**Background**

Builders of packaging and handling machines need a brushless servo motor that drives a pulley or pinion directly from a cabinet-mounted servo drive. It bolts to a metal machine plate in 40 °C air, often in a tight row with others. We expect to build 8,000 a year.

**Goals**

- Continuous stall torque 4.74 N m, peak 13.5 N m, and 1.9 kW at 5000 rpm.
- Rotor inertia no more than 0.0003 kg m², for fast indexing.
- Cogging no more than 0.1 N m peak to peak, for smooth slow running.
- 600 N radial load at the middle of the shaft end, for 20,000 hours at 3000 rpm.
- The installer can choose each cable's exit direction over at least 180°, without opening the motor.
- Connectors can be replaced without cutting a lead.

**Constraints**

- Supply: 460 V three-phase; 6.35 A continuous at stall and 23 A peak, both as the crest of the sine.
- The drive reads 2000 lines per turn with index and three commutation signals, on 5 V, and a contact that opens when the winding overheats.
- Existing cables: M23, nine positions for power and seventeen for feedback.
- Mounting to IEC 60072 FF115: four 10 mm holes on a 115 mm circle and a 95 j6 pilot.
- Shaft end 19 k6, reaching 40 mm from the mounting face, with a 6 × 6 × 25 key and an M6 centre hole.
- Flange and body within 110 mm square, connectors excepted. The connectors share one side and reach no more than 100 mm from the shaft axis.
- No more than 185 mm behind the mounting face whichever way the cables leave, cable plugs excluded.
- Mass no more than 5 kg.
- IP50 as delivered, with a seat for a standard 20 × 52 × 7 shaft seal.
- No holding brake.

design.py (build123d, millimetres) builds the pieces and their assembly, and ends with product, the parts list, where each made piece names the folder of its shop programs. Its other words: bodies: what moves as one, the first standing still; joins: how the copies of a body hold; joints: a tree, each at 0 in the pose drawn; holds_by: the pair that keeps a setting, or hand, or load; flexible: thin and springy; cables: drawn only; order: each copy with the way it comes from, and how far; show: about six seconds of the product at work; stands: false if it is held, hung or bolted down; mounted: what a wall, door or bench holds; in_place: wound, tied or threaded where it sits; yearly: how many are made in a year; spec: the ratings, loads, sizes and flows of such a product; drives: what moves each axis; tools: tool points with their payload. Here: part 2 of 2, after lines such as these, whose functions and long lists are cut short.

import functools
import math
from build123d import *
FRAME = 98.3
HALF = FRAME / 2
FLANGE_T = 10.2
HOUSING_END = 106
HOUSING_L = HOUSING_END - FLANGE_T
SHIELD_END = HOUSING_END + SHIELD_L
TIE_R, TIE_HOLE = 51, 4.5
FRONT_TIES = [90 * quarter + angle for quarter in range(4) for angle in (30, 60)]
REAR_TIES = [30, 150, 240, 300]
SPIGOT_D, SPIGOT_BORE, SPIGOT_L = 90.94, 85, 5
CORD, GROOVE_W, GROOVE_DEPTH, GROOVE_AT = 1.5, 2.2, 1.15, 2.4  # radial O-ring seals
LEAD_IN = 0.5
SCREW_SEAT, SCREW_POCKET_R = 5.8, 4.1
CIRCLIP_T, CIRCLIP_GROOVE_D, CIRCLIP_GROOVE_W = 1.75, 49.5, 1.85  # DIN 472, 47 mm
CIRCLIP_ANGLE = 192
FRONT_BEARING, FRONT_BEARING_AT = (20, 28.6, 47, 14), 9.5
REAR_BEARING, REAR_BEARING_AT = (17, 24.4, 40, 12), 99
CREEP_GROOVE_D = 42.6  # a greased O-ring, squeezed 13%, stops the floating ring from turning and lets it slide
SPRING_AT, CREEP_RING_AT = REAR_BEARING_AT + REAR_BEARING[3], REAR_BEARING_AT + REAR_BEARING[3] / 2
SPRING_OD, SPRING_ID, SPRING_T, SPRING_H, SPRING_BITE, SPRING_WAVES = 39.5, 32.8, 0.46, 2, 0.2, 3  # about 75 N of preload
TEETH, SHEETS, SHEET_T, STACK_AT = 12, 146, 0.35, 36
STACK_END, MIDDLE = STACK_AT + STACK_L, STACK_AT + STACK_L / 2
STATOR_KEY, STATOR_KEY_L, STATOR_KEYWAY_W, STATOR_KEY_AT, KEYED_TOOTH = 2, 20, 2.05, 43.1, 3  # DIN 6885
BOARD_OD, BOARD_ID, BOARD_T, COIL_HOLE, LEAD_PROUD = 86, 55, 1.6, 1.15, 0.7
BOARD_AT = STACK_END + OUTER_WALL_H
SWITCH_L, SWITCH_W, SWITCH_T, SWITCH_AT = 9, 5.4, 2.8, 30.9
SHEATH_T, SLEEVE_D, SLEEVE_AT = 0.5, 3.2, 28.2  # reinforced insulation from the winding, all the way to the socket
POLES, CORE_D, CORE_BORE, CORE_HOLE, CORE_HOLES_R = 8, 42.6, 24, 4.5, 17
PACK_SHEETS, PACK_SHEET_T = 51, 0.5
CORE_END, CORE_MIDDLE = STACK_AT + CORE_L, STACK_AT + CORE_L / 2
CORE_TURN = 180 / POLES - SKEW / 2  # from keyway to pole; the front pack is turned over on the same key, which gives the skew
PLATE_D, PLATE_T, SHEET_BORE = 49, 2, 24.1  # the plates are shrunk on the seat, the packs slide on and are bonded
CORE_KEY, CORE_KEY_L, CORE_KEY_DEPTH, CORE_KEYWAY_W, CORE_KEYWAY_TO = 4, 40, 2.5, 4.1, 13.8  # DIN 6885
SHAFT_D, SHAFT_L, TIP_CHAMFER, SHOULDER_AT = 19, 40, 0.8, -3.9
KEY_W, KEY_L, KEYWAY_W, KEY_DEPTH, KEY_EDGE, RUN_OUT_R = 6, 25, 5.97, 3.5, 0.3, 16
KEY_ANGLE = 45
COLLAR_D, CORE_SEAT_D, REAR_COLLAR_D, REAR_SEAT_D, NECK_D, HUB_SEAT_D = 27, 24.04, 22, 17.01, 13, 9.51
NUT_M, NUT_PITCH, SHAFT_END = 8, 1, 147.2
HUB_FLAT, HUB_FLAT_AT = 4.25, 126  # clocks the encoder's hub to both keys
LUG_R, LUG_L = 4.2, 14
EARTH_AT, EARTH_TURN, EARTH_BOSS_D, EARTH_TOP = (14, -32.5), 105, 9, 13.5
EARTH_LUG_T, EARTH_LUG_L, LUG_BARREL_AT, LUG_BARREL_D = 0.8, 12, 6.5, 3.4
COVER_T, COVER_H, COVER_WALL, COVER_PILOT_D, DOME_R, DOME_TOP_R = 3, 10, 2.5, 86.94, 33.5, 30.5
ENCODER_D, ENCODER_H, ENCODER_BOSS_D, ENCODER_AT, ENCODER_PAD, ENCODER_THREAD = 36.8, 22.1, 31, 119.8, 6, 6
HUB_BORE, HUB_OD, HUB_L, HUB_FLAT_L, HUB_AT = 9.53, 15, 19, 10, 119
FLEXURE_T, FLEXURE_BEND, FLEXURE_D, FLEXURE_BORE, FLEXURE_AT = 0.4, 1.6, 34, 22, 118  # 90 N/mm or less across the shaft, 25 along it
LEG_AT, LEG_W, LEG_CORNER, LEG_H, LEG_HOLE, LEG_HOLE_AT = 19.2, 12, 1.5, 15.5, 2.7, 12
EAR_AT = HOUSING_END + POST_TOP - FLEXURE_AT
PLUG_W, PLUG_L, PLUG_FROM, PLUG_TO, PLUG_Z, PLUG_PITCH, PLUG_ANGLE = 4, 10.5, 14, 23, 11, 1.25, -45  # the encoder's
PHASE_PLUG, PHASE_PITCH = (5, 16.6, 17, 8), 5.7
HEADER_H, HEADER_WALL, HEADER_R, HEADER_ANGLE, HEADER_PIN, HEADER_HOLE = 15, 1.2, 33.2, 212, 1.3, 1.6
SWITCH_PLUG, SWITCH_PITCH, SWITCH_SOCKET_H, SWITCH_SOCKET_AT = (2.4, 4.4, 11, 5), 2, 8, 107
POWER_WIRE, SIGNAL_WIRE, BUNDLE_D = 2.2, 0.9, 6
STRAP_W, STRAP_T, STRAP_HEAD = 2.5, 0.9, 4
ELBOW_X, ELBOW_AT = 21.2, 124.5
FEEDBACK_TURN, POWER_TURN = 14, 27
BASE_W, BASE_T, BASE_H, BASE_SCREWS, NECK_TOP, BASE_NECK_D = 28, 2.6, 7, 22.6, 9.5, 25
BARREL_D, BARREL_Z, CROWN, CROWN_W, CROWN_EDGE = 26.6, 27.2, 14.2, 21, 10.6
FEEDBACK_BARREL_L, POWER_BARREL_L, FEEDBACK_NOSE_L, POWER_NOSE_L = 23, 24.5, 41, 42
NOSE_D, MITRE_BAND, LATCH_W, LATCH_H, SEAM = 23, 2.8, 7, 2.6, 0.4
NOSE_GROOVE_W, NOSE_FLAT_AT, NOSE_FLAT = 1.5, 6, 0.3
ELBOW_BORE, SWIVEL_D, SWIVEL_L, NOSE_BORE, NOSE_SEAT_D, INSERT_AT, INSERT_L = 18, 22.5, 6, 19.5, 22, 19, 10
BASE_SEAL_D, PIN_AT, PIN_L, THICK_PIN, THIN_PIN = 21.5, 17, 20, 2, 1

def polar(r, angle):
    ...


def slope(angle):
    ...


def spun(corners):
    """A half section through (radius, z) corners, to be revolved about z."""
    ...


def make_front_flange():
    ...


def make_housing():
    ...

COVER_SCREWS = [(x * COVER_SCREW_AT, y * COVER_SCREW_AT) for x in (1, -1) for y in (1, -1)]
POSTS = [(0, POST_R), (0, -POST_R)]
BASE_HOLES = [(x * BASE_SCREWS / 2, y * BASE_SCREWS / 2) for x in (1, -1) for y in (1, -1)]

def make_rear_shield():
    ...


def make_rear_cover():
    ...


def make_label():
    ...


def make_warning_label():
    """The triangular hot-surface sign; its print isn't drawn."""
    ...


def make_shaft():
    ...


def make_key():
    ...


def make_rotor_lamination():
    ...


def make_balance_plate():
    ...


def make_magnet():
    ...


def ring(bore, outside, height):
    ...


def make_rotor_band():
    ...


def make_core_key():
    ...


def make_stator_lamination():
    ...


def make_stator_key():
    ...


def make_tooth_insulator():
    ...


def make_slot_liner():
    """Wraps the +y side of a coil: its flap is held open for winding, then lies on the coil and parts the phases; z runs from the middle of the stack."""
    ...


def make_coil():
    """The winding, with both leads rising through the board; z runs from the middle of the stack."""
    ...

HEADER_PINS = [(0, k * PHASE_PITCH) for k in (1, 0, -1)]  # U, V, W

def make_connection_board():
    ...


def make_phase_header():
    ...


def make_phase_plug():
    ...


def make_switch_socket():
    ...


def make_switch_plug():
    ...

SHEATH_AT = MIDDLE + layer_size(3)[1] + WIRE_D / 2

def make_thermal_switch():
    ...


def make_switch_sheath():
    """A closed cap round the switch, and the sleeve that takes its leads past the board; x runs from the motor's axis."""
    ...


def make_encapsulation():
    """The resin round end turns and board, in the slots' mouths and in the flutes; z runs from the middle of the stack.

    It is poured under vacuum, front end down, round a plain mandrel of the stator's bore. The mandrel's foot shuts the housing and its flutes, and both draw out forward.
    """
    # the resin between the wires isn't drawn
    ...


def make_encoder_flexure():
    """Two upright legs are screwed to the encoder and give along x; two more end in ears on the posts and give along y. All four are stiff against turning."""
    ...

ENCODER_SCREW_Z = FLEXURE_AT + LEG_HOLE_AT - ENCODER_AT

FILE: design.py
def make_encoder_body():
    hub_top, r = HUB_AT + HUB_L - ENCODER_AT, ENCODER_D / 2
    with BuildPart() as body:
        revolve(spun([(0, 0), (ENCODER_BOSS_D / 2, 0), (ENCODER_BOSS_D / 2, 1), (r, 1), (r, ENCODER_H, 1.5), (12, ENCODER_H), (11, hub_top - 0.5), (0, hub_top - 0.5)]))
        # two pads for the flexure's legs, tapped M2.5
        with Locations((0, 0, ENCODER_SCREW_Z)):
            Cylinder(ENCODER_PAD / 2, 2 * LEG_AT, rotation=(0, 90, 0))
        with PolarLocations(LEG_AT, 2):
            with Locations(Pos(0, 0, ENCODER_SCREW_Z) * Rot(0, 90, 0)):
                Cylinder(1.25, ENCODER_THREAD, align=(Align.CENTER, Align.CENTER, Align.MAX), mode=Mode.SUBTRACT)
        Hole(HUB_OD / 2 + 0.05)
        # socket, with a keyway
        with PolarLocations(r, 1, PLUG_ANGLE):
            with Locations((0, 0, PLUG_Z)):
                Box(2 * (r - PLUG_FROM), PLUG_W + 0.1, PLUG_L + 0.1, mode=Mode.SUBTRACT)
                Box(2 * (r - PLUG_FROM), PLUG_W / 2 + 0.65, 2.1, align=(Align.CENTER, Align.MIN, Align.CENTER), mode=Mode.SUBTRACT)
    return body.part


def make_encoder_hub():
    """The flat in its bore is set to the index and to the commutation tracks."""
    with BuildPart() as hub:
        with BuildSketch():
            Circle(HUB_OD / 2)
            Circle(HUB_BORE / 2, mode=Mode.SUBTRACT)
        extrude(amount=HUB_L)
        with Locations((HUB_FLAT + (HUB_BORE - HUB_SEAT_D) / 2, 0, HUB_L)):
            Box(1, HUB_BORE / 2, HUB_FLAT_L, align=(Align.MIN, Align.CENTER, Align.MAX))
    return hub.part


def make_encoder_plug():
    with BuildPart() as part:
        Box(PLUG_TO - PLUG_FROM, PLUG_W, PLUG_L, align=(Align.MIN, Align.CENTER, Align.CENTER))
        Box(PLUG_TO - PLUG_FROM, PLUG_W / 2 + 0.6, 2, align=(Align.MIN, Align.MIN, Align.CENTER))
    return part.part


# ---------------------------------------------------------------- connectors: z up from the pad, the nose toward +y

def make_connector_base():
    with BuildPart() as base:
        with BuildSketch():
            RectangleRounded(BASE_W, BASE_W, 2.7)
        extrude(amount=BASE_H)
        revolve(spun([(0, 0), (BASE_W * 0.7, 0), (BASE_W * 0.7, BASE_T), (BASE_NECK_D / 2 + 0.8, BASE_H), (0, BASE_H)]), mode=Mode.INTERSECT)
        Cylinder(BASE_NECK_D / 2, NECK_TOP, align=(Align.CENTER, Align.CENTER, Align.MIN))
        Cylinder(SWIVEL_D / 2 - 0.05, NECK_TOP + SWIVEL_L, align=(Align.CENTER, Align.CENTER, Align.MIN))
        Hole(ELBOW_BORE / 2)
        with BuildSketch(Plane.XY.offset(BASE_T)):
            with PolarLocations(BASE_SCREWS / math.sqrt(2) + 3, 4, 45):
                SlotCenterToCenter(6, 6.2)
        extrude(amount=NECK_TOP, mode=Mode.SUBTRACT)
        with Locations(*BASE_HOLES):
            Hole(1.6)
        # grooves for the O-rings in the swivel and on the pad
        with BuildSketch(Plane.XY.offset(NECK_TOP + (SWIVEL_L - GROOVE_W) / 2)):
            Circle(SWIVEL_D / 2)
            Circle(SWIVEL_D / 2 - GROOVE_DEPTH, mode=Mode.SUBTRACT)
        extrude(amount=GROOVE_W, mode=Mode.SUBTRACT)
        with BuildSketch():
            Circle(BASE_SEAL_D / 2 + GROOVE_W)
            Circle(BASE_SEAL_D / 2, mode=Mode.SUBTRACT)
        extrude(amount=GROOVE_DEPTH, mode=Mode.SUBTRACT)
    return base.part


def barrel_section(plane, crown, width, edge, lean=0):
    """A round barrel whose +v side is drawn out into a crown, of that width between its two creases; lean shears it onto the mitre."""
    r = BARREL_D / 2
    top = Edge.make_three_point_arc((width / 2, edge), (0, crown), (-width / 2, edge))
    right, left = (Edge.make_tangent_arc((side * r, 0), (0, 1), (side * width / 2, edge)) for side in (1, -1))
    belly = Edge.make_three_point_arc((-r, 0), (0, -r), (r, 0))
    runs = [[arc @ (k / 8) for k in range(9)] for arc in (top, left, belly, right)]
    runs[1].reverse()
    return Face(Wire([Edge.make_spline([plane.from_local_coords((p.X, p.Y, lean * p.Y)) for p in run], parameters=list(range(9))) for run in runs]))


def elbow(length):
    middle, (edge, half) = Vector(0, 0, BARREL_Z), polar(BARREL_D / 2, 40)
    rising, running = dict(x_dir=(-1, 0, 0), z_dir=(0, 0, 1)), dict(x_dir=(-1, 0, 0), z_dir=(0, 1, 0))
    plain, crowned = (BARREL_D / 2, 2 * half, edge), (CROWN, CROWN_W, CROWN_EDGE)
    with BuildPart(mode=Mode.PRIVATE) as seam:  # of the cover that snaps over the back, down both sides
        with Locations(Pos(0, -BARREL_D / 2, NECK_TOP) * Rot(50, 0, 0)):
            Box(2 * BARREL_D, BARREL_Z - 5, SEAM, align=(Align.CENTER, Align.MIN, Align.CENTER))
        Cylinder(BARREL_D / 2 - SEAM, 4 * BARREL_Z, mode=Mode.SUBTRACT)
    with BuildPart() as shell:
        loft([barrel_section(Plane((0, 0, NECK_TOP), **rising), *plain), barrel_section(Plane((0, 0, BARREL_Z - MITRE_BAND), **rising), *crowned, 1),
              barrel_section(Plane((0, MITRE_BAND, BARREL_Z), **running), *crowned, -1), barrel_section(Plane((0, length, BARREL_Z), **running), *plain)], ruled=True)
        add(seam.part, mode=Mode.SUBTRACT)
        # the cover's latch in the mitre, and bosses and grip ribs on both sides
        with Locations(Pos(0, MITRE_BAND / 2 - CROWN, BARREL_Z + CROWN - MITRE_BAND / 2) * Rot(45, 0, 0)):
            Box(LATCH_W, LATCH_H, 2, mode=Mode.SUBTRACT)
        with BuildSketch(Plane.YZ):
            with Locations((10, BARREL_Z)):
                RectangleRounded(7, 10, 2.5)
        extrude(amount=BARREL_D / 2 + 0.4, both=True)
        with BuildSketch(Plane.XZ.offset(2 - length)):
            with Locations((0, BARREL_Z)):
                with Locations(*[polar(BARREL_D / 2 - 0.2, angle) for angle in (-28, 0, 28, 152, 180, 208)]):
                    Circle(0.7)
        extrude(amount=length - 13)
        # wire way, swivel seat and the seat of the nose
        Cylinder(SWIVEL_D / 2, NECK_TOP + SWIVEL_L + 0.1, align=(Align.CENTER, Align.CENTER, Align.MIN), mode=Mode.SUBTRACT)
        with BuildLine():
            Polyline((0, 0, 0), middle, (0, length, BARREL_Z))
        with BuildSketch():
            Circle(ELBOW_BORE / 2)
        sweep(transition=Transition.RIGHT, mode=Mode.SUBTRACT)
        with BuildSketch(Plane.XZ.offset(-INSERT_AT)):
            with Locations((0, BARREL_Z)):
                Circle(NOSE_SEAT_D / 2)
        extrude(amount=-length, mode=Mode.SUBTRACT)
    return shell.part


def make_feedback_elbow():
    return elbow(FEEDBACK_BARREL_L)


def make_power_elbow():
    return elbow(POWER_BARREL_L)


def nose(start, end, collar):
    """The plated sleeve that takes the cable's plug; z runs from the swivel axis to the mouth."""
    r = NOSE_D / 2
    root = start + 2 * bool(collar)
    neck = [*([(r + collar, start), (r + collar, root)] if collar else []), (r - LEAD_IN, root), (r - LEAD_IN, root + NOSE_GROOVE_W), (r, root + NOSE_GROOVE_W)]
    with BuildPart() as sleeve:
        revolve(spun([(NOSE_BORE / 2, INSERT_AT), (NOSE_SEAT_D / 2, INSERT_AT), (NOSE_SEAT_D / 2, start), *neck, (r, end, 1.2), (NOSE_BORE / 2, end)]))
        # three flats for the quick lock
        with Locations((0, 0, start + NOSE_FLAT_AT)):
            with PolarLocations(r - NOSE_FLAT, 3, 30):
                Box(1, NOSE_D, end, align=(Align.MIN, Align.CENTER, Align.MIN), mode=Mode.SUBTRACT)
    return sleeve.part


def make_feedback_nose():
    return nose(FEEDBACK_BARREL_L, FEEDBACK_NOSE_L, 0)


def make_power_nose():
    return nose(POWER_BARREL_L, POWER_NOSE_L, 1.5)


# Contact places across the insert. Power: A, B, C are U, V, W; D is earth; E to L are spare.
POWER_PINS = dict(zip("ABCD", [polar(5.5, angle) for angle in (10, 63, 117, 170)]))
SPARE_PINS = dict(zip("EFGHL", [*(polar(5.5, angle) for angle in (210, 250, 290, 330)), (0, 0)]))
FEEDBACK_PINS = dict(enumerate([*(polar(6.3, 90 + 360 / 11 * k) for k in range(11)), *(polar(3.2, 90 + 72 * k) for k in range(5)), (0, 0)], 1))


def insert(thick, thin):
    with BuildPart() as body:
        with BuildSketch():
            Circle(NOSE_BORE / 2)
            for d, places in ((THICK_PIN, thick), (THIN_PIN, thin)):
                for place in places:
                    with Locations(place):
                        Circle(d / 2, mode=Mode.SUBTRACT)
        extrude(amount=INSERT_L)
    return body.part


def make_power_insert():
    return insert(POWER_PINS.values(), SPARE_PINS.values())


def make_feedback_insert():
    return insert([], FEEDBACK_PINS.values())


def contact(d):
    with BuildPart() as pin:
        revolve(spun([(0, 0), (0.7 * d, 0), (0.7 * d, INSERT_AT - PIN_AT), (d / 2, INSERT_AT - PIN_AT), (d / 2, PIN_L - d / 2), (d / 4, PIN_L), (0, PIN_L)]))
    return pin.part


def make_power_contact():
    return contact(THICK_PIN)


def make_signal_contact():
    return contact(THIN_PIN)


# ---------------------------------------------------------------- standard parts

def make_cable_tie():
    """Drawn tight round a bundle of leads that runs along z."""
    with BuildPart() as tie:
        with BuildSketch():
            Circle(BUNDLE_D / 2 + STRAP_T)
            Circle(BUNDLE_D / 2, mode=Mode.SUBTRACT)
        extrude(amount=STRAP_W / 2, both=True)
        with Locations((BUNDLE_D / 2 + STRAP_T / 2 + STRAP_HEAD / 2, 0)):
            Box(STRAP_HEAD, STRAP_HEAD, STRAP_HEAD)
    return tie.part


def race(r, width):
    return [(r, width / 2 - 2), (r - 1, width / 2 - 1), (r - 1, width / 2 + 1), (r, width / 2 + 2)]


def inner_ring(bearing):
    bore, outside, _, width = bearing
    with BuildPart() as part:
        revolve(spun([(bore / 2, 0, 0.8), (outside / 2, 0), *race(outside / 2, width), (outside / 2, width), (bore / 2, width, 0.8)]))
    return part.part


def outer_ring(bearing):
    """The outer ring, with the balls and both rubber seals as one."""
    _, inner, outside, width = bearing
    seal, r = inner / 2 + 0.04, outside / 2
    with BuildPart() as part:
        revolve(spun([(seal, 0.3), (r - 3, 0.3), (r - 3, 0), (r, 0, 0.8), (r, width, 0.8), (r - 3, width), (r - 3, width - 0.3), (seal, width - 0.3), *race(seal, width)[::-1]]))
    return part.part


def make_circlip():
    r = CIRCLIP_GROOVE_D / 2
    with BuildPart() as clip:
        with BuildSketch():
            Circle(r)
            with Locations((0.9, 0)):
                Circle(r - 3.5, mode=Mode.SUBTRACT)
            with Locations(*[polar(r - 3.3, angle) for angle in (-17, 17)]):
                Circle(3.1)
                Circle(1.25, mode=Mode.SUBTRACT)
            Polygon((0, 0), polar(2 * r, -10), polar(2 * r, 10), align=None, mode=Mode.SUBTRACT)
        extrude(amount=CIRCLIP_T)
    return clip.part


def make_wave_spring():
    """As fitted; its free height is 3.3."""
    steps, rise = 12 * SPRING_WAVES, (SPRING_H + SPRING_BITE - SPRING_T) / 2
    sections = [Rot(0, 0, 360 * k / steps) * Pos(0, 0, rise * (1 + math.cos(2 * math.pi * k / 12))) * spun([(SPRING_ID / 2, 0), (SPRING_OD / 2, 0), (SPRING_OD / 2, SPRING_T), (SPRING_ID / 2, SPRING_T)])
                for k in range(steps)]
    with BuildPart() as spring:
        loft(sections, ruled=True)
    return spring.part


def o_ring(bore):
    with BuildPart() as part:
        Torus((bore + CORD) / 2, CORD / 2)
    return part.part


def screw(d, length, head_d, head_h, socket=0):
    """A socket cap screw, or without a socket a pan head screw with a cross recess; the shank points to -z."""
    edge = d / 10 if socket else head_h / 2
    with BuildPart() as part:
        revolve(spun([(0, -length), (0.38 * d, -length), (d / 2, 0.12 * d - length), (d / 2, 0), (head_d / 2, 0), (head_d / 2, head_h, edge), (0, head_h)]))
        with BuildSketch(Plane.XY.offset(head_h)):
            if socket:
                RegularPolygon(socket / 2, 6, major_radius=False)
            else:
                Rectangle(d, d / 4)
                Rectangle(d / 4, d)
        extrude(amount=-0.55 * head_h, mode=Mode.SUBTRACT)
    return part.part


def make_hub_nut():
    with BuildPart() as nut:
        with BuildSketch():
            RegularPolygon(6.5, 6, major_radius=False)
            Circle(NUT_M / 2, mode=Mode.SUBTRACT)
        extrude(amount=6.8)
        revolve(spun([(0, 0), (6.5, 0), (7.6, 0.8), (7.6, 6), (6.5, 6.8), (0, 6.8)]), mode=Mode.INTERSECT)
    return nut.part


def make_earth_lug():
    """A ring lug for M4; its barrel points along +y."""
    with BuildPart() as lug:
        with BuildSketch():
            Circle(4)
            Rectangle(3.6, LUG_BARREL_AT + 1, align=(Align.CENTER, Align.MIN))
            Circle(2.15, mode=Mode.SUBTRACT)
        extrude(amount=EARTH_LUG_T)
        with BuildSketch(Plane.XZ.offset(-LUG_BARREL_AT)):
            with Locations((0, LUG_BARREL_D / 2 + 0.1)):
                Circle(LUG_BARREL_D / 2)
        extrude(amount=LUG_BARREL_AT - EARTH_LUG_L)
    return lug.part


# ---------------------------------------------------------------- places

MOTOR = Location(Plane((0, 0, HALF), (-1, 0, 0), (0, 1, 0)))
ROTOR = MOTOR * Rot(0, 0, KEY_ANGLE)
FLIP = Rot(180, 0, 0)
PACK_PLACES = [ROTOR * Pos(0, 0, CORE_MIDDLE) * side * Rot(0, 0, CORE_TURN) for side in (FLIP, Pos())]
POLE_PLACES = [pack * Rot(0, 0, 360 / POLES * k) for pack in PACK_PLACES for k in range(POLES)]
TOOTH_PLACES = [MOTOR * Rot(0, 0, 360 / TEETH * k) for k in range(TEETH)]
FEEDBACK_BASE, POWER_BASE = Pos(-ELBOW_X, ELBOW_AT, FRAME), Pos(ELBOW_X, ELBOW_AT, FRAME)
FEEDBACK_NOSE, POWER_NOSE = (base * Rot(0, 0, -turn) * Pos(0, 0, BARREL_Z) * Rot(0, 0, 180) * Rot(90, 0, 0) for base, turn in ((FEEDBACK_BASE, FEEDBACK_TURN), (POWER_BASE, POWER_TURN)))
HEADER = MOTOR * Rot(0, 0, HEADER_ANGLE) * Pos(HEADER_R, 0, BOARD_AT + BOARD_T)
SWITCH_SOCKET = MOTOR * Pos(SLEEVE_AT, 0, SWITCH_SOCKET_AT)
PHASE_PLUG_PLACE, SWITCH_PLUG_PLACE = HEADER * Pos(0, 0, HEADER_H - PHASE_PLUG[3]), SWITCH_SOCKET * Pos(0, 0, SWITCH_SOCKET_H - SWITCH_PLUG[3])
ENCODER_PLUG_PLACE = MOTOR * Rot(0, 0, PLUG_ANGLE) * Pos(PLUG_FROM, 0, ENCODER_AT + PLUG_Z)
EARTH = MOTOR * Pos(*EARTH_AT, HOUSING_END + EARTH_TOP) * Rot(0, 0, EARTH_TURN)


def bent(points, radius):
    """The straights and arcs of a wire that runs through these corners."""
    edges, start = [], points[0]
    for before, corner, after in zip(points, points[1:], points[2:]):
        back, on = (before - corner).normalized(), (after - corner).normalized()
        cut = radius / slope(back.get_angle(on) / 2)
        edges += [Edge.make_line(start, corner + back * cut), Edge.make_tangent_arc(corner + back * cut, -back, corner + on * cut)]
        start = corner + on * cut
    return [*edges, Edge.make_line(start, points[-1])]


def heading(place, *way):
    return [round(v, 4) for v in (place * Pos(*way)).position - place.position]


def point(place, *at):
    return (place * Pos(*at)).position


def beside(corners, start):
    """The corners of a wire that keeps its place in a bundle round every bend, from start beside the first straight."""
    points = [start]
    for before, corner, after in zip(corners, corners[1:], corners[2:]):
        way = (corner - before).normalized()
        mitre = way + (after - corner).normalized()
        points.append(points[-1] + way * ((corner - points[-1]).dot(mitre) / way.dot(mitre)))
    return points[1:]


def cable(d, colour, points, body="frame"):
    edges = bent(points, 3.1 * d)
    marks = [(edge @ 0, edge % 0) for edge in edges] + [(points[-1], edges[-1] % 1)]
    return {"d": d, "finish": f"{colour} plastic",
            "through": [[body if at.Z > FRAME + NECK_TOP else "frame", [round(v, 2) for v in at], [round(v, 3) for v in way]] for at, way in marks]}


# Each receptacle comes wired, with its plugs on; they pass through the pad's hole. Nothing grips the leads between contact and plug:
# they run gathered on the swivel's axis, where a full swing draws 2 mm, and then lie in a service loop that has 10 mm and more to give.
POWER_LOOP = [(-ELBOW_X, 26, ELBOW_AT), (-37.5, 13, 121), (-36, -1, 134), (-33, -14, 134)]
FEEDBACK_LOOP = [(ELBOW_X, 27, ELBOW_AT), (32, 20, 134), (37, 6, 133), (37.5, -6, 121.5), (34, -16, 131), (28, -24, 131)]
GATHER, TURN_IN = 0.4, 10


def lead(d, colour, body, nose_place, pin, gathered, loop, tail):
    """From a contact's crimp barrel round the elbow and along the bundle's loop; it leaves the loop's last straight for the corners of its tail."""
    bundle = [point(nose_place, 0, 0, PIN_AT), nose_place.position, *[point(MOTOR, *corner) for corner in loop]]
    return cable(d, colour, [point(nose_place, *pin, PIN_AT), *beside(bundle, point(nose_place, *gathered, PIN_AT)), *tail], body)


def power_lead(colour, pin, gathered, tail):
    return lead(POWER_WIRE, colour, "power elbow", POWER_NOSE, POWER_PINS[pin], polar(BUNDLE_D / 2 - POWER_WIRE / 2, gathered), POWER_LOOP, tail)


def phase_lead(colour, pin, gathered, way, rise):
    return power_lead(colour, pin, gathered, [point(PHASE_PLUG_PLACE, *HEADER_PINS[way], PHASE_PLUG[2] + z) for z in (rise, 0)])


def signal_lead(colour, pin, loop, tail):
    return lead(SIGNAL_WIRE, colour, "feedback elbow", FEEDBACK_NOSE, FEEDBACK_PINS[pin], [GATHER * v for v in FEEDBACK_PINS[pin]], loop, tail)


def encoder_lead(colour, row, column, pin):
    return signal_lead(colour, pin, FEEDBACK_LOOP, [point(ENCODER_PLUG_PLACE, PLUG_TO - PLUG_FROM + x, row * PLUG_PITCH / 2, (column - 3) * PLUG_PITCH) for x in (TURN_IN - row * PLUG_PITCH / 2, 0)])


def switch_lead(side, pin):
    return signal_lead("yellow", pin, FEEDBACK_LOOP[:4], [point(SWITCH_PLUG_PLACE, 0, side * SWITCH_PITCH / 2, SWITCH_PLUG[2] + z) for z in (TURN_IN, 0)])


def sleeved_lead(side):
    return cable(SIGNAL_WIRE, "yellow", [point(MOTOR, SLEEVE_AT, side * SIGNAL_WIRE / 2, z) for z in (SHEATH_AT + SHEATH_T + SWITCH_T, SWITCH_SOCKET_AT)])


def tie_place(loop, k):
    """On the middle of the loop's k-th straight, its head toward the motor's axis."""
    a, b = (Vector(corner) for corner in loop[k:k + 2])
    middle, way = (a + b) / 2, (b - a).normalized()
    inward = Vector(-middle.X, -middle.Y, 0)
    return MOTOR * Location(Plane(middle, inward - way * inward.dot(way), way))


# Electrics. The drive stands in its own cabinet, and holds the fuses, the current limit, the stop button and the safe torque-off.
#   460 V three-phase from the drive, crest 6.35 A at stall and 23 A at peak torque: power contacts A, B, C -> three 1.5 mm2 leads -> phase plug -> header on the connection board -> four coils in series a phase, star point on the board
#   The phase order U, V, W turns the shaft clockwise, seen from the shaft end (IEC 60034-8)
#   Earth: power contact D -> 1.5 mm2 green-yellow lead, the longest -> ring lug under its own screw on the rear shield. F and G (brake) are spare.
#   5 V 0.2 A from the drive: feedback contacts 9, 10 -> encoder plug; A, B and index pairs on 1 to 6 and commutation on 15 to 17 go to the drive's inputs
#   Thermal switch, normally closed: two sleeved leads -> its socket, in a window of its own on the signal side -> switch plug -> feedback contacts 13, 14 -> the drive's fault input
ENCODER_WIRES = [("black", 1, 0, 1), ("white", -1, 2, 2), ("red", 1, 1, 3), ("pink", 1, 5, 4), ("purple", 1, 6, 5), ("light blue", -1, 4, 6), ("grey", -1, 3, 9),
                 ("light grey", -1, 1, 10), ("blue", -1, 6, 15), ("orange", 1, 3, 16), ("brown", 1, 4, 17)]
EARTH_TAIL = [point(MOTOR, *polar(40, 210), 135), point(MOTOR, *polar(40, 238), 128), *[point(EARTH, 0, EARTH_LUG_L + y, LUG_BARREL_D / 2) for y in (TURN_IN, 0)]]
CABLES = [
    phase_lead("brown", "A", 270, 0, 14), phase_lead("black", "B", 0, 1, 10), phase_lead("blue", "C", 90, 2, 8), power_lead("green", "D", 180, EARTH_TAIL),
    *[encoder_lead(*wire) for wire in ENCODER_WIRES], switch_lead(1, 13), switch_lead(-1, 14), sleeved_lead(-1), sleeved_lead(1),
]

if __name__ == "__main__":
    sheet, rotor_sheet, insulator, liner, coil, magnet = make_stator_lamination(), make_rotor_lamination(), make_tooth_insulator(), make_slot_liner(), make_coil(), make_magnet()
    plate, base, power_contact, signal_contact = make_balance_plate(), make_connector_base(), make_power_contact(), make_signal_contact()
    flange_screw, shield_screw, base_screw = screw(4, 16, 7, 4, 3), screw(4, 25, 7, 4, 3), screw(3, 6, 5.6, 2.4)
    cover_screw, flexure_screw, post_screw = screw(2.9, 9.5, 5.5, 2.4), screw(2.5, 5, 5, 2.1), screw(3, 6, 5.5, 3, 2.5)
    shield_ring, base_ring, swivel_ring, post_washer = o_ring(SPIGOT_D - 2 * GROOVE_DEPTH), o_ring(BASE_SEAL_D + 0.5), o_ring(SWIVEL_D - 2 * GROOVE_DEPTH), ring(3.2, 7, 0.5)
    bases, tie = (FEEDBACK_BASE, POWER_BASE), make_cable_tie()
    assembly = Compound(children=[
        MOTOR * make_front_flange(),  # Front flange-1
        MOTOR * Pos(0, 0, FLANGE_T) * make_housing(),  # Housing-1
        MOTOR * Pos(0, 0, HOUSING_END) * make_rear_shield(),  # Rear shield-1
        MOTOR * Pos(0, 0, SHIELD_END) * make_rear_cover(),  # Rear cover-1
        Location(Plane((HALF, FLANGE_T + HOUSING_L / 2, HALF), (0, 1, 0), (1, 0, 0))) * make_label(),  # Label-1
        Pos(0, FLANGE_T + HOUSING_L / 2, FRAME) * make_warning_label(),  # Warning label-1
        *[MOTOR * Pos(*polar(TIE_R, angle), SCREW_SEAT) * FLIP * flange_screw for angle in FRONT_TIES],  # Flange screw
        *[MOTOR * Pos(*polar(TIE_R, angle), HOUSING_END + LUG_L) * shield_screw for angle in REAR_TIES],  # Shield screw
        *[MOTOR * Pos(*spot, SHIELD_END + COVER_T) * cover_screw for spot in COVER_SCREWS],  # Cover screw
        *[MOTOR * Pos(0, 0, z) * shield_ring for z in (FLANGE_T + GROOVE_AT, HOUSING_END - GROOVE_AT)],  # Shield O-ring
        MOTOR * Pos(0, 0, SHIELD_END - GROOVE_AT) * o_ring(COVER_PILOT_D - 2 * GROOVE_DEPTH),  # Cover O-ring-1
        *[place * Pos(0, 0, STACK_AT + k * SHEET_T) * sheet for place in TOOTH_PLACES for k in range(SHEETS)],  # Stator lamination
        *[place * end * insulator for place in TOOTH_PLACES for end in (Pos(0, 0, STACK_AT) * FLIP, Pos(0, 0, STACK_END))],  # Tooth insulator
        *[place * Pos(0, 0, MIDDLE) * side * liner for place in TOOTH_PLACES for side in (Pos(), FLIP)],  # Slot liner
        *[place * Pos(0, 0, MIDDLE) * coil for place in TOOTH_PLACES],  # Coil
        TOOTH_PLACES[KEYED_TOOTH] * Pos(STATOR_KEY_AT, 0, STACK_AT + STATOR_KEY_L / 2) * Rot(0, 90, 0) * make_stator_key(),  # Stator key-1
        MOTOR * Pos(SWITCH_AT, 0, SHEATH_AT + SHEATH_T) * make_thermal_switch(),  # Thermal switch-1
        MOTOR * Pos(0, 0, SHEATH_AT) * make_switch_sheath(),  # Switch sheath-1
        SWITCH_SOCKET * make_switch_socket(),  # Switch socket-1
        MOTOR * Pos(0, 0, BOARD_AT) * make_connection_board(),  # Connection board-1
        HEADER * make_phase_header(),  # Phase header-1
        MOTOR * Pos(0, 0, MIDDLE) * make_encapsulation(),  # Encapsulation-1
        ROTOR * make_shaft(),  # Shaft-1
        ROTOR * Pos(0, SHAFT_D / 2 - KEY_DEPTH + KEY_W / 2, -SHAFT_L) * make_key(),  # Key-1
        ROTOR * Pos(CORE_BORE / 2 - CORE_KEY_DEPTH, 0, CORE_MIDDLE) * Rot(0, 90, 0) * make_core_key(),  # Core key-1
        *[pack * Pos(0, 0, k * PACK_SHEET_T) * rotor_sheet for pack in PACK_PLACES for k in range(PACK_SHEETS)],  # Rotor lamination
        *[ROTOR * Pos(0, 0, z) * plate for z in (STACK_AT - PLATE_T, CORE_END)],  # Balance plate
        *[place * magnet for place in POLE_PLACES],  # Magnet
        ROTOR * Pos(0, 0, STACK_AT) * make_rotor_band(),  # Rotor band-1
        ROTOR * Pos(0, 0, FRONT_BEARING_AT) * inner_ring(FRONT_BEARING),  # Front bearing inner-1
        MOTOR * Pos(0, 0, FRONT_BEARING_AT) * outer_ring(FRONT_BEARING),  # Front bearing outer-1
        MOTOR * Pos(0, 0, FRONT_BEARING_AT - CIRCLIP_T) * Rot(0, 0, CIRCLIP_ANGLE) * make_circlip(),  # Circlip-1
        ROTOR * Pos(0, 0, REAR_BEARING_AT) * inner_ring(REAR_BEARING),  # Rear bearing inner-1
        MOTOR * Pos(0, 0, REAR_BEARING_AT) * outer_ring(REAR_BEARING),  # Rear bearing outer-1
        MOTOR * Pos(0, 0, CREEP_RING_AT) * o_ring((CREEP_GROOVE_D + REAR_BEARING[2]) / 2 - CORD),  # Bearing O-ring-1

        MOTOR * Pos(0, 0, SPRING_AT - SPRING_BITE) * make_wave_spring(),  # Wave spring-1
        MOTOR * Pos(0, 0, FLEXURE_AT) * make_encoder_flexure(),  # Encoder flexure-1
        MOTOR * Pos(0, 0, ENCODER_AT) * make_encoder_body(),  # Encoder body-1
        ROTOR * Pos(0, 0, HUB_AT) * make_encoder_hub(),  # Encoder hub-1
        ROTOR * Pos(0, 0, HUB_AT + HUB_L) * ring(8.4, 16, 1.6),  # Hub washer-1
        ROTOR * Pos(0, 0, HUB_AT + HUB_L + 1.6) * make_hub_nut(),  # Hub nut-1
        *[MOTOR * Rot(0, 0, angle) * Pos(LEG_AT + FLEXURE_T, 0, FLEXURE_AT + LEG_HOLE_AT) * Rot(0, 90, 0) * flexure_screw for angle in (0, 180)],  # Flexure screw
        *[MOTOR * Pos(*spot, FLEXURE_AT + EAR_AT + FLEXURE_T) * post_washer for spot in POSTS],  # Post washer
        *[MOTOR * Pos(*spot, FLEXURE_AT + EAR_AT + FLEXURE_T + 0.5) * post_screw for spot in POSTS],  # Post screw
        ENCODER_PLUG_PLACE * make_encoder_plug(),  # Encoder plug-1
        PHASE_PLUG_PLACE * make_phase_plug(),  # Phase plug-1
        SWITCH_PLUG_PLACE * make_switch_plug(),  # Switch plug-1
        *[tie_place(loop, 1) * tie for loop in (POWER_LOOP, FEEDBACK_LOOP)],  # Cable tie
        EARTH * make_earth_lug(),  # Earth lug-1
        EARTH * Pos(0, 0, EARTH_LUG_T) * ring(4.3, 9, 0.5),  # Earth washer-1
        EARTH * Pos(0, 0, EARTH_LUG_T + 0.5) * screw(4, 6, 7, 4, 3),  # Earth screw-1
        *[place * base for place in bases],  # Connector base
        *[place * Pos(0, 0, GROOVE_DEPTH / 2) * base_ring for place in bases],  # Base O-ring
        *[place * Pos(0, 0, NECK_TOP + SWIVEL_L / 2) * swivel_ring for place in bases],  # Swivel O-ring
        *[place * Pos(*spot, BASE_T) * base_screw for place in bases for spot in BASE_HOLES],  # Connector screw
        FEEDBACK_BASE * Rot(0, 0, -FEEDBACK_TURN) * make_feedback_elbow(),  # Feedback elbow-1
        FEEDBACK_NOSE * make_feedback_nose(),  # Feedback nose-1
        FEEDBACK_NOSE * Pos(0, 0, INSERT_AT) * make_feedback_insert(),  # Feedback insert-1
        *[FEEDBACK_NOSE * Pos(*spot, PIN_AT) * signal_contact for spot in FEEDBACK_PINS.values()],  # Feedback contact
        POWER_BASE * Rot(0, 0, -POWER_TURN) * make_power_elbow(),  # Power elbow-1
        POWER_NOSE * make_power_nose(),  # Power nose-1
        POWER_NOSE * Pos(0, 0, INSERT_AT) * make_power_insert(),  # Power insert-1
        *[POWER_NOSE * Pos(*spot, PIN_AT) * power_contact for spot in POWER_PINS.values()],  # Power contact
        *[POWER_NOSE * Pos(*spot, PIN_AT) * signal_contact for spot in SPARE_PINS.values()],  # Spare contact
    ])


def copies(name, count, first=1):
    return [f"{name}-{k}" for k in range(first, first + count)]


def put(names, way, travel, **more):
    return {"put": [names] if isinstance(names, str) else names, "from": list(way), "travel": travel, **more}


FRONT, REAR, UP = (0, -1, 0), (0, 1, 0), (0, 0, 1)
STACKS = [copies("Stator lamination", SHEETS, 1 + SHEETS * k) for k in range(TEETH)]
PACKS = [copies("Rotor lamination", PACK_SHEETS, 1 + PACK_SHEETS * k) for k in range(2)]  # each from the middle of the rotor outward
MAGNETS, SWITCH = copies("Magnet", 2 * POLES), ["Thermal switch-1", "Switch sheath-1", "Switch socket-1"]
FEEDBACK_ELBOW = ["Feedback elbow-1", "Feedback nose-1", "Feedback insert-1", *copies("Feedback contact", len(FEEDBACK_PINS))]
POWER_ELBOW = ["Power elbow-1", "Power nose-1", "Power insert-1", *copies("Power contact", len(POWER_PINS)), *copies("Spare contact", len(SPARE_PINS))]


def tooth_steps(k):
    """One tooth is stacked and baked, insulated and wound by itself; the liners' flaps then close over the coil."""
    front, rear = copies("Tooth insulator", 2, 1 + 2 * k)
    left, right = copies("Slot liner", 2, 1 + 2 * k)
    return [*[put(sheet, REAR, 5) for sheet in STACKS[k]], put(front, FRONT, 10), put(rear, REAR, 10),
            put(left, heading(TOOTH_PLACES[k], 0, 1, 0), 15), put(right, heading(TOOTH_PLACES[k], 0, -1, 0), 15), {"put": [f"Coil-{k + 1}"], "in_place": "wound"}]


def tooth_joins(k):
    stack, caps, liners = STACKS[k], copies("Tooth insulator", 2, 1 + 2 * k), copies("Slot liner", 2, 1 + 2 * k)
    return [*[[a, b, "glue"] for a, b in zip(stack, stack[1:])], [caps[0], stack[0], "glue"], [caps[1], stack[-1], "glue"],
            *[[liner, caps[0], "glue"] for liner in liners], [f"Coil-{k + 1}", caps[0], "linked"], [f"Coil-{k + 1}", "Connection board-1", "solder"],
            [caps[0], "Encapsulation-1", "glue"], [stack[0], "Encapsulation-1", "glue"]]


CONNECTOR = "M23 angled receptacle, rotatable, 630 V 30 A"
ENCODER = "incremental encoder 2000 lines with index and commutation, D-bore hub, 5 V 0.2 A, 115 C"
THERMAL = "bimetal thermal switch 150 C, normally closed, 500 V 2 A, reinforced insulation tested to 6 kV, with sleeved leads and a keyed socket"
MOTOR_GRADE = "polyurea motor grease and ACM seals, 150 C"
FRONT_6204, REAR_6203 = f"ball bearing 6204-2RS C3, 20 x 47 x 14, rated 13.0 kN or more, {MOTOR_GRADE}", f"ball bearing 6203-2RS C3, 17 x 40 x 12, {MOTOR_GRADE}"
product = {
    "name": "Brushless servo motor, 115 mm flange, 1.9 kW",
    "yearly": 8000,
    "pieces": {
        "Front flange": {"folder": "front_flange", "material": "aluminium A380", "finish": "aluminium"},  # its edges are painted black
        "Housing": {"folder": "housing", "material": "aluminium 6063-T6", "finish": "black paint"},
        "Rear shield": {"folder": "rear_shield", "material": "aluminium A380", "finish": "black paint"},
        "Rear cover": {"folder": "rear_cover", "material": "aluminium A380", "finish": "black paint"},
        "Label": {"folder": "label", "material": "PET", "finish": "light grey plastic"},
        "Warning label": {"bought": "hot-surface warning label W017, triangle of 26 mm, 150 C", "material": "PET", "finish": "yellow plastic", "grams": 0.1},
        "Shaft": {"folder": "shaft", "material": "steel C45", "finish": "steel",
                  "threads": [{"male": True, "d": NUT_M, "pitch": NUT_PITCH, "from": [0, 0, SHAFT_END], "to": [0, 0, HUB_AT + HUB_L]}]},
        "Key": {"folder": "key", "material": "steel C45", "finish": "steel"},
        # the stator's flux alternates at up to 333 Hz, so it takes the thinner sheet; the rotor's only ripples
        "Stator lamination": {"folder": "stator_lamination", "material": "electrical steel M270-35A", "finish": "steel"},
        "Rotor lamination": {"folder": "rotor_lamination", "material": "electrical steel M400-50A", "finish": "steel"},
        "Balance plate": {"folder": "balance_plate", "material": "brass C260", "finish": "brass"},
        "Tooth insulator": {"folder": "tooth_insulator", "material": "PPS-GF40", "finish": "#e4dcc0 plastic"},
        "Slot liner": {"folder": "slot_liner", "material": "PPSU", "finish": "#d9b56b plastic"},
        "Connection board": {"folder": "connection_board", "material": "FR4"},
        "Encoder flexure": {"folder": "encoder_flexure", "material": "stainless spring steel 301", "finish": "stainless steel", "flexible": True},
        # the maker winds the coils, bands the rotor and pots the stator; only the wire, tape and resin are bought
        "Coil": {"bought": "enamelled copper winding wire 0.75 mm, grade 2, class H, 8.4 m wound on the tooth", "material": "copper", "finish": "copper", "grams": 34},
        "Magnet": {"bought": "NdFeB arc magnet N42UH 49.6 x 42.7 x 25.4, 40 degrees, 180 C", "material": "NdFeB", "finish": "nickel", "grams": 10.7},
        "Rotor band": {"bought": "glass banding tape with resin, 0.2 mm", "material": "glass fibre", "finish": "#c9b46a plastic", "grams": 3},
        "Encapsulation": {"bought": "heat-conducting epoxy potting resin, class H", "material": "epoxy", "finish": "#4a3b2c plastic", "grams": 90},
        "Thermal switch": {"bought": THERMAL, "finish": "steel", "grams": 0.6},
        "Switch sheath": {"bought": THERMAL, "material": "polyimide", "finish": "#c8781e plastic", "grams": 0.3},
        "Switch socket": {"bought": THERMAL, "material": "PPS-GF40", "finish": "white plastic", "grams": 0.3},
        "Switch plug": {"bought": "keyed crimp plug, 2 ways, 2 mm pitch, 150 C", "finish": "white plastic", "grams": 0.2},
        "Phase header": {"bought": "keyed board header, 3 ways, 5.7 mm pitch, 600 V 23 A, 150 C", "material": "PPS-GF40", "finish": "black plastic", "grams": 3},
        "Phase plug": {"bought": "keyed crimp plug, 3 ways, 5.7 mm pitch, 600 V 23 A, 150 C", "material": "PPS-GF40", "finish": "white plastic", "grams": 3},
        "Core key": {"bought": "parallel key DIN 6885 A 4 x 4 x 40", "material": "steel C45", "finish": "steel", "grams": 5},
        "Stator key": {"bought": "parallel key DIN 6885 A 2 x 2 x 20", "material": "steel C45", "finish": "steel", "grams": 0.6},
        "Front bearing inner": {"bought": FRONT_6204, "material": "bearing steel 100Cr6", "finish": "steel", "grams": 33},
        "Front bearing outer": {"bought": FRONT_6204, "material": "bearing steel 100Cr6", "finish": "blackened steel", "grams": 73},
        "Rear bearing inner": {"bought": REAR_6203, "material": "bearing steel 100Cr6", "finish": "steel", "grams": 20},
        "Rear bearing outer": {"bought": REAR_6203, "material": "bearing steel 100Cr6", "finish": "blackened steel", "grams": 45},
        "Circlip": {"bought": "internal circlip DIN 472 47 x 1.75", "material": "spring steel", "finish": "zinc steel", "flexible": True, "grams": 6},
        "Wave spring": {"bought": "wave spring washer for a 40 bore, 39.5 x 32.8 x 0.46, free height 3.3", "material": "spring steel", "finish": "blackened steel", "flexible": True, "grams": 1},
        "Encoder body": {"bought": ENCODER, "finish": "aluminium", "grams": 28,
                         "threads": [{"male": False, "d": 2.5, "pitch": 0.45, "from": [side * LEG_AT, 0, ENCODER_SCREW_Z], "to": [side * (LEG_AT - ENCODER_THREAD), 0, ENCODER_SCREW_Z]} for side in (1, -1)]},
        "Encoder hub": {"bought": ENCODER, "material": "brass", "finish": "brass", "grams": 17},
        "Encoder plug": {"bought": "keyed crimp plug, 14 ways, 1.25 mm pitch, 115 C", "finish": "blue plastic", "grams": 1},
        "Cable tie": {"bought": "cable tie 2.5 x 100, ETFE, 150 C", "material": "ETFE", "finish": "light blue plastic", "grams": 0.1},
        "Earth lug": {"bought": "ring lug M4 for 1.5 mm2", "material": "copper", "finish": "tin", "grams": 1},
        "Connector base": {"bought": CONNECTOR, "material": "zinc", "finish": "black paint", "grams": 27},
        "Feedback elbow": {"bought": CONNECTOR, "material": "zinc", "finish": "black paint", "grams": 65},
        "Power elbow": {"bought": CONNECTOR, "material": "zinc", "finish": "black paint", "grams": 68},
        # both noses carry M23 x 1 and a quick-lock for the cables' plugs, which aren't part of the motor; drawn plain
        "Feedback nose": {"bought": CONNECTOR, "material": "zinc", "finish": "chrome", "grams": 16},
        "Power nose": {"bought": CONNECTOR, "material": "zinc", "finish": "chrome", "grams": 18},
        "Feedback insert": {"bought": CONNECTOR, "material": "PBT-GF30 V0", "finish": "dark grey plastic", "grams": 4},
        "Power insert": {"bought": CONNECTOR, "material": "PBT-GF30 V0", "finish": "dark grey plastic", "grams": 4},
        "Feedback contact": {"bought": CONNECTOR, "material": "brass", "finish": "gold", "grams": 0.15},
        "Spare contact": {"bought": CONNECTOR, "material": "brass", "finish": "gold", "grams": 0.15},
        "Power contact": {"bought": CONNECTOR, "material": "brass", "finish": "gold", "grams": 0.6},
        "Swivel O-ring": {"bought": CONNECTOR, "material": "rubber FKM", "finish": "black rubber", "grams": 0.2},
        "Base O-ring": {"bought": "ORING 22x1.5", "material": "rubber FKM"},
        "Shield O-ring": {"bought": "ORING 88.5x1.5", "material": "rubber FKM"},
        "Cover O-ring": {"bought": "ORING 84.5x1.5", "material": "rubber FKM"},
        "Bearing O-ring": {"bought": "ORING 39.8x1.5", "material": "rubber FKM"},
        # the machine screws carry a thread-locking patch, except the earth screw, which has a spring washer
        "Flange screw": {"bought": "ISO4762 M4x16", "finish": "blackened steel"},
        "Shield screw": {"bought": "ISO4762 M4x25", "finish": "blackened steel"},
        "Cover screw": {"bought": "TAPPING 2.9x9.5", "finish": "blackened steel"},
        "Connector screw": {"bought": "ISO7045 M3x6", "finish": "blackened steel"},
        "Flexure screw": {"bought": "ISO7045 M2.5x5"},
        "Post screw": {"bought": "ISO4762 M3x6"},
        "Post washer": {"bought": "ISO7089 M3"},
        "Earth screw": {"bought": "ISO4762 M4x6"},
        "Earth washer": {"bought": "DIN137 M4"},
        "Hub washer": {"bought": "ISO7089 M8"},
        "Hub nut": {"bought": "ISO4032 M8x1"},  # tightened to 4 N m on thread locker
    },
    "bodies": {
        "frame": ["Housing-1"],
        "rotor": ["Shaft-1", "Key-1", "Core key-1", *PACKS[0], *PACKS[1], *copies("Balance plate", 2), *MAGNETS, "Rotor band-1",
                  "Front bearing inner-1", "Rear bearing inner-1", "Encoder hub-1", "Hub washer-1", "Hub nut-1"],
        "feedback elbow": FEEDBACK_ELBOW,
        "power elbow": POWER_ELBOW,
    },
    "joins": [
        *[join for k in range(TEETH) for join in tooth_joins(k)],
        # the housing is also shrunk and bonded on the ring of teeth, but grips no single sheet all round
        ["Encapsulation-1", "Housing-1", "glue"], ["Switch sheath-1", "Encapsulation-1", "glue"], ["Stator key-1", STACKS[KEYED_TOOTH][STATOR_KEY_L], "glue"],
        ["Phase header-1", "Connection board-1", "solder"], ["Label-1", "Housing-1", "glue"], ["Warning label-1", "Housing-1", "glue"],
        *[[a, b, "glue"] for pack in PACKS for a, b in zip(pack, pack[1:])], *[[pack[-1], "Shaft-1", "glue"] for pack in PACKS],
        *[join for name, pack in zip(copies("Balance plate", 2), PACKS) for join in ([name, "Shaft-1", "press"], [name, pack[-1], "glue"])],
        *[[name, PACKS[k // POLES][0], "glue"] for k, name in enumerate(MAGNETS)], *[[name, "Rotor band-1", "glue"] for name in MAGNETS],
        ["Key-1", "Shaft-1", "press"], ["Front bearing inner-1", "Shaft-1", "press"], ["Rear bearing inner-1", "Shaft-1", "press"],
        ["Front bearing outer-1", "Front flange-1", "glue"], ["Circlip-1", "Front flange-1", "snap"],
        # the plugs latch in their sockets
        ["Encoder plug-1", "Encoder body-1", "press"], ["Phase plug-1", "Phase header-1", "press"], ["Switch plug-1", "Switch socket-1", "press"],
    ],
    "joints": [
        {"name": "shaft", "type": "hinge", "on": "frame", "moves": "rotor", "at": [0, CORE_MIDDLE, HALF], "axis": [0, 1, 0]},
        # each elbow turns through well over half a turn, until it meets the other at either end
        {"name": "feedback swivel", "type": "hinge", "on": "frame", "moves": "feedback elbow", "at": [-ELBOW_X, ELBOW_AT, FRAME + NECK_TOP], "axis": [0, 0, 1],
         "range": [-28, 235], "holds_by": ["Swivel O-ring-1", "Feedback elbow-1"]},
        {"name": "power swivel", "type": "hinge", "on": "frame", "moves": "power elbow", "at": [ELBOW_X, ELBOW_AT, FRAME + NECK_TOP], "axis": [0, 0, 1],
         "range": [-197, 55], "holds_by": ["Swivel O-ring-2", "Power elbow-1"]},
    ],
    "drives": [{"joint": "shaft", "by": ["Coil-1", "Magnet-1"], "rated": 4.74, "peak": 13.5, "speed": 30000, "brake": False}],  # by all coils and magnets
    "tools": [{"on": "Shaft-1", "at": [0, -SHAFT_L / 2, HALF], "payload_kg": 60}],  # radial load for 20,000 hours at 3000 rpm, estimated
    "cables": CABLES,
    "order": [
        *[{"group": f"tooth {k + 1}", "steps": tooth_steps(k)} for k in range(TEETH)],
        {"group": "board", "steps": [{"put": ["Connection board-1"]}, put("Phase header-1", REAR, 10)]},
        {"group": "stator", "steps": [*[put(f"@tooth {k + 1}", REAR, 80) for k in range(TEETH)], put("Stator key-1", UP, 10), put(SWITCH, REAR, 15), put("@board", REAR, 25)]},
        # both packs are stacked alike on an arbor, and baked
        *[{"group": f"pack {k + 1}", "steps": [put(sheet, way, 5) for sheet in PACKS[k]]} for k, way in enumerate((FRONT, REAR))],
        # the balance plates go on at 200 C
        {"group": "rotor", "steps": [
            {"put": ["Shaft-1"]}, put("Balance plate-1", REAR, 120), put("Core key-1", heading(ROTOR, 1, 0, 0), 20), put("@pack 1", REAR, 120), put("@pack 2", REAR, 95),
            *[put(name, heading(place, 1, 0, 0), 20) for name, place in zip(MAGNETS, POLE_PLACES)], put("Balance plate-2", REAR, 70),
            {"put": ["Rotor band-1"], "in_place": "wound"}, put(["Rear bearing inner-1", "Rear bearing outer-1"], REAR, 55)]},
        {"group": "front end", "steps": [
            {"put": ["Front flange-1"]}, put(["Front bearing inner-1", "Front bearing outer-1"], FRONT, 35), put("Circlip-1", FRONT, 20),
            put("Shield O-ring-1", REAR, 20), put("@rotor", REAR, 75)]},
        {"group": "rear end", "steps": [{"put": ["Rear shield-1"]}, put("Shield O-ring-2", FRONT, 15), put("Wave spring-1", FRONT, 20), put("Bearing O-ring-1", FRONT, 15)]},
        {"group": "encoder", "steps": [{"put": ["Encoder body-1", "Encoder hub-1"]}, put("Encoder flexure-1", FRONT, 20), put("Flexure screw-1", (-1, 0, 0), 10), put("Flexure screw-2", (1, 0, 0), 10)]},
        {"group": "cover", "steps": [{"put": ["Rear cover-1"]}, put("Cover O-ring-1", FRONT, 10)]},
        # the housing is heated to 170 C to take the stator, wetted with epoxy, key first; the resin is poured under vacuum round a mandrel
        {"put": ["Housing-1"]}, put("@stator", REAR, 90), {"put": ["Encapsulation-1"], "in_place": "poured"},
        put("@front end", FRONT, 145), put(copies("Flange screw", 8), FRONT, 30),
        put("@rear end", REAR, 55), put(copies("Shield screw", 4), REAR, 50),
        # the hub drops onto the shaft's flat; the shaft is held by its keyway for the nut
        put("@encoder", REAR, 35), put("Hub washer-1", REAR, 15), put("Hub nut-1", REAR, 15), put(copies("Base O-ring", 2), UP, 10),
        put(["Connector base-1", "Swivel O-ring-1", *FEEDBACK_ELBOW], UP, 20), put(["Connector base-2", "Swivel O-ring-2", *POWER_ELBOW], UP, 50),
        # each screw is slipped in under the barrel; the elbow is then swivelled aside for the driver
        *[{"put": [name], "path": [[0, 0, 6.05], [x / 2, y / 2, 0], [0, 3 * y, 0]]} for name, (x, y) in zip(copies("Connector screw", 8), 2 * BASE_HOLES)],
        put("Earth lug-1", REAR, 30), put("Earth washer-1", REAR, 30), put("Earth screw-1", REAR, 35), put(["Phase plug-1", "Switch plug-1"], REAR, 40),
        {"put": ["Encoder plug-1"], "path": [heading(ENCODER_PLUG_PLACE, 6, 0, 0), [0, 25, 0]]}, {"put": copies("Cable tie", 2), "in_place": "tied"},
        # phasing: a direct current from U to V and W holds the rotor, the encoder is turned to its commutation edge, and the post screws lock it there
        put(copies("Post washer", 2), REAR, 20), put(copies("Post screw", 2), REAR, 25),
        put("@cover", REAR, 15), put(copies("Cover screw", 4), REAR, 20),
        put("Label-1", (1, 0, 0), 10), put("Warning label-1", UP, 10), put("Key-1", heading(ROTOR, 0, 1, 0), 15),
    ],
    "show": [
        {"move": {"feedback swivel": 100, "power swivel": -70}, "seconds": 0.8}, {"move": {"feedback swivel": 0, "power swivel": 0}, "seconds": 0.8},
        {"move": {"shaft": 90}, "seconds": 0.5}, {"move": {"shaft": -90}, "seconds": 0.7},
        {"move": {"shaft": 1350}, "seconds": 2.2, "steady": True}, {"move": {"shaft": 1080}, "seconds": 1},
    ],
    "stands": False, "mounted": ["Front flange-1"],
    "spec": {
        "size": [FRAME, None, 140], "grams": 4300, "volts": 460, "watts": 1900, "ip": 50,
        "mates": [["Front flange-1", "PCD 115"]],
        "loads": [{"on": "Shaft-1", "newtons": 600, "way": [0, 0, -1], "at": [0, -SHAFT_L / 2, HALF]}, {"joint": "shaft", "newton_metres": 13.5}],
    },
}
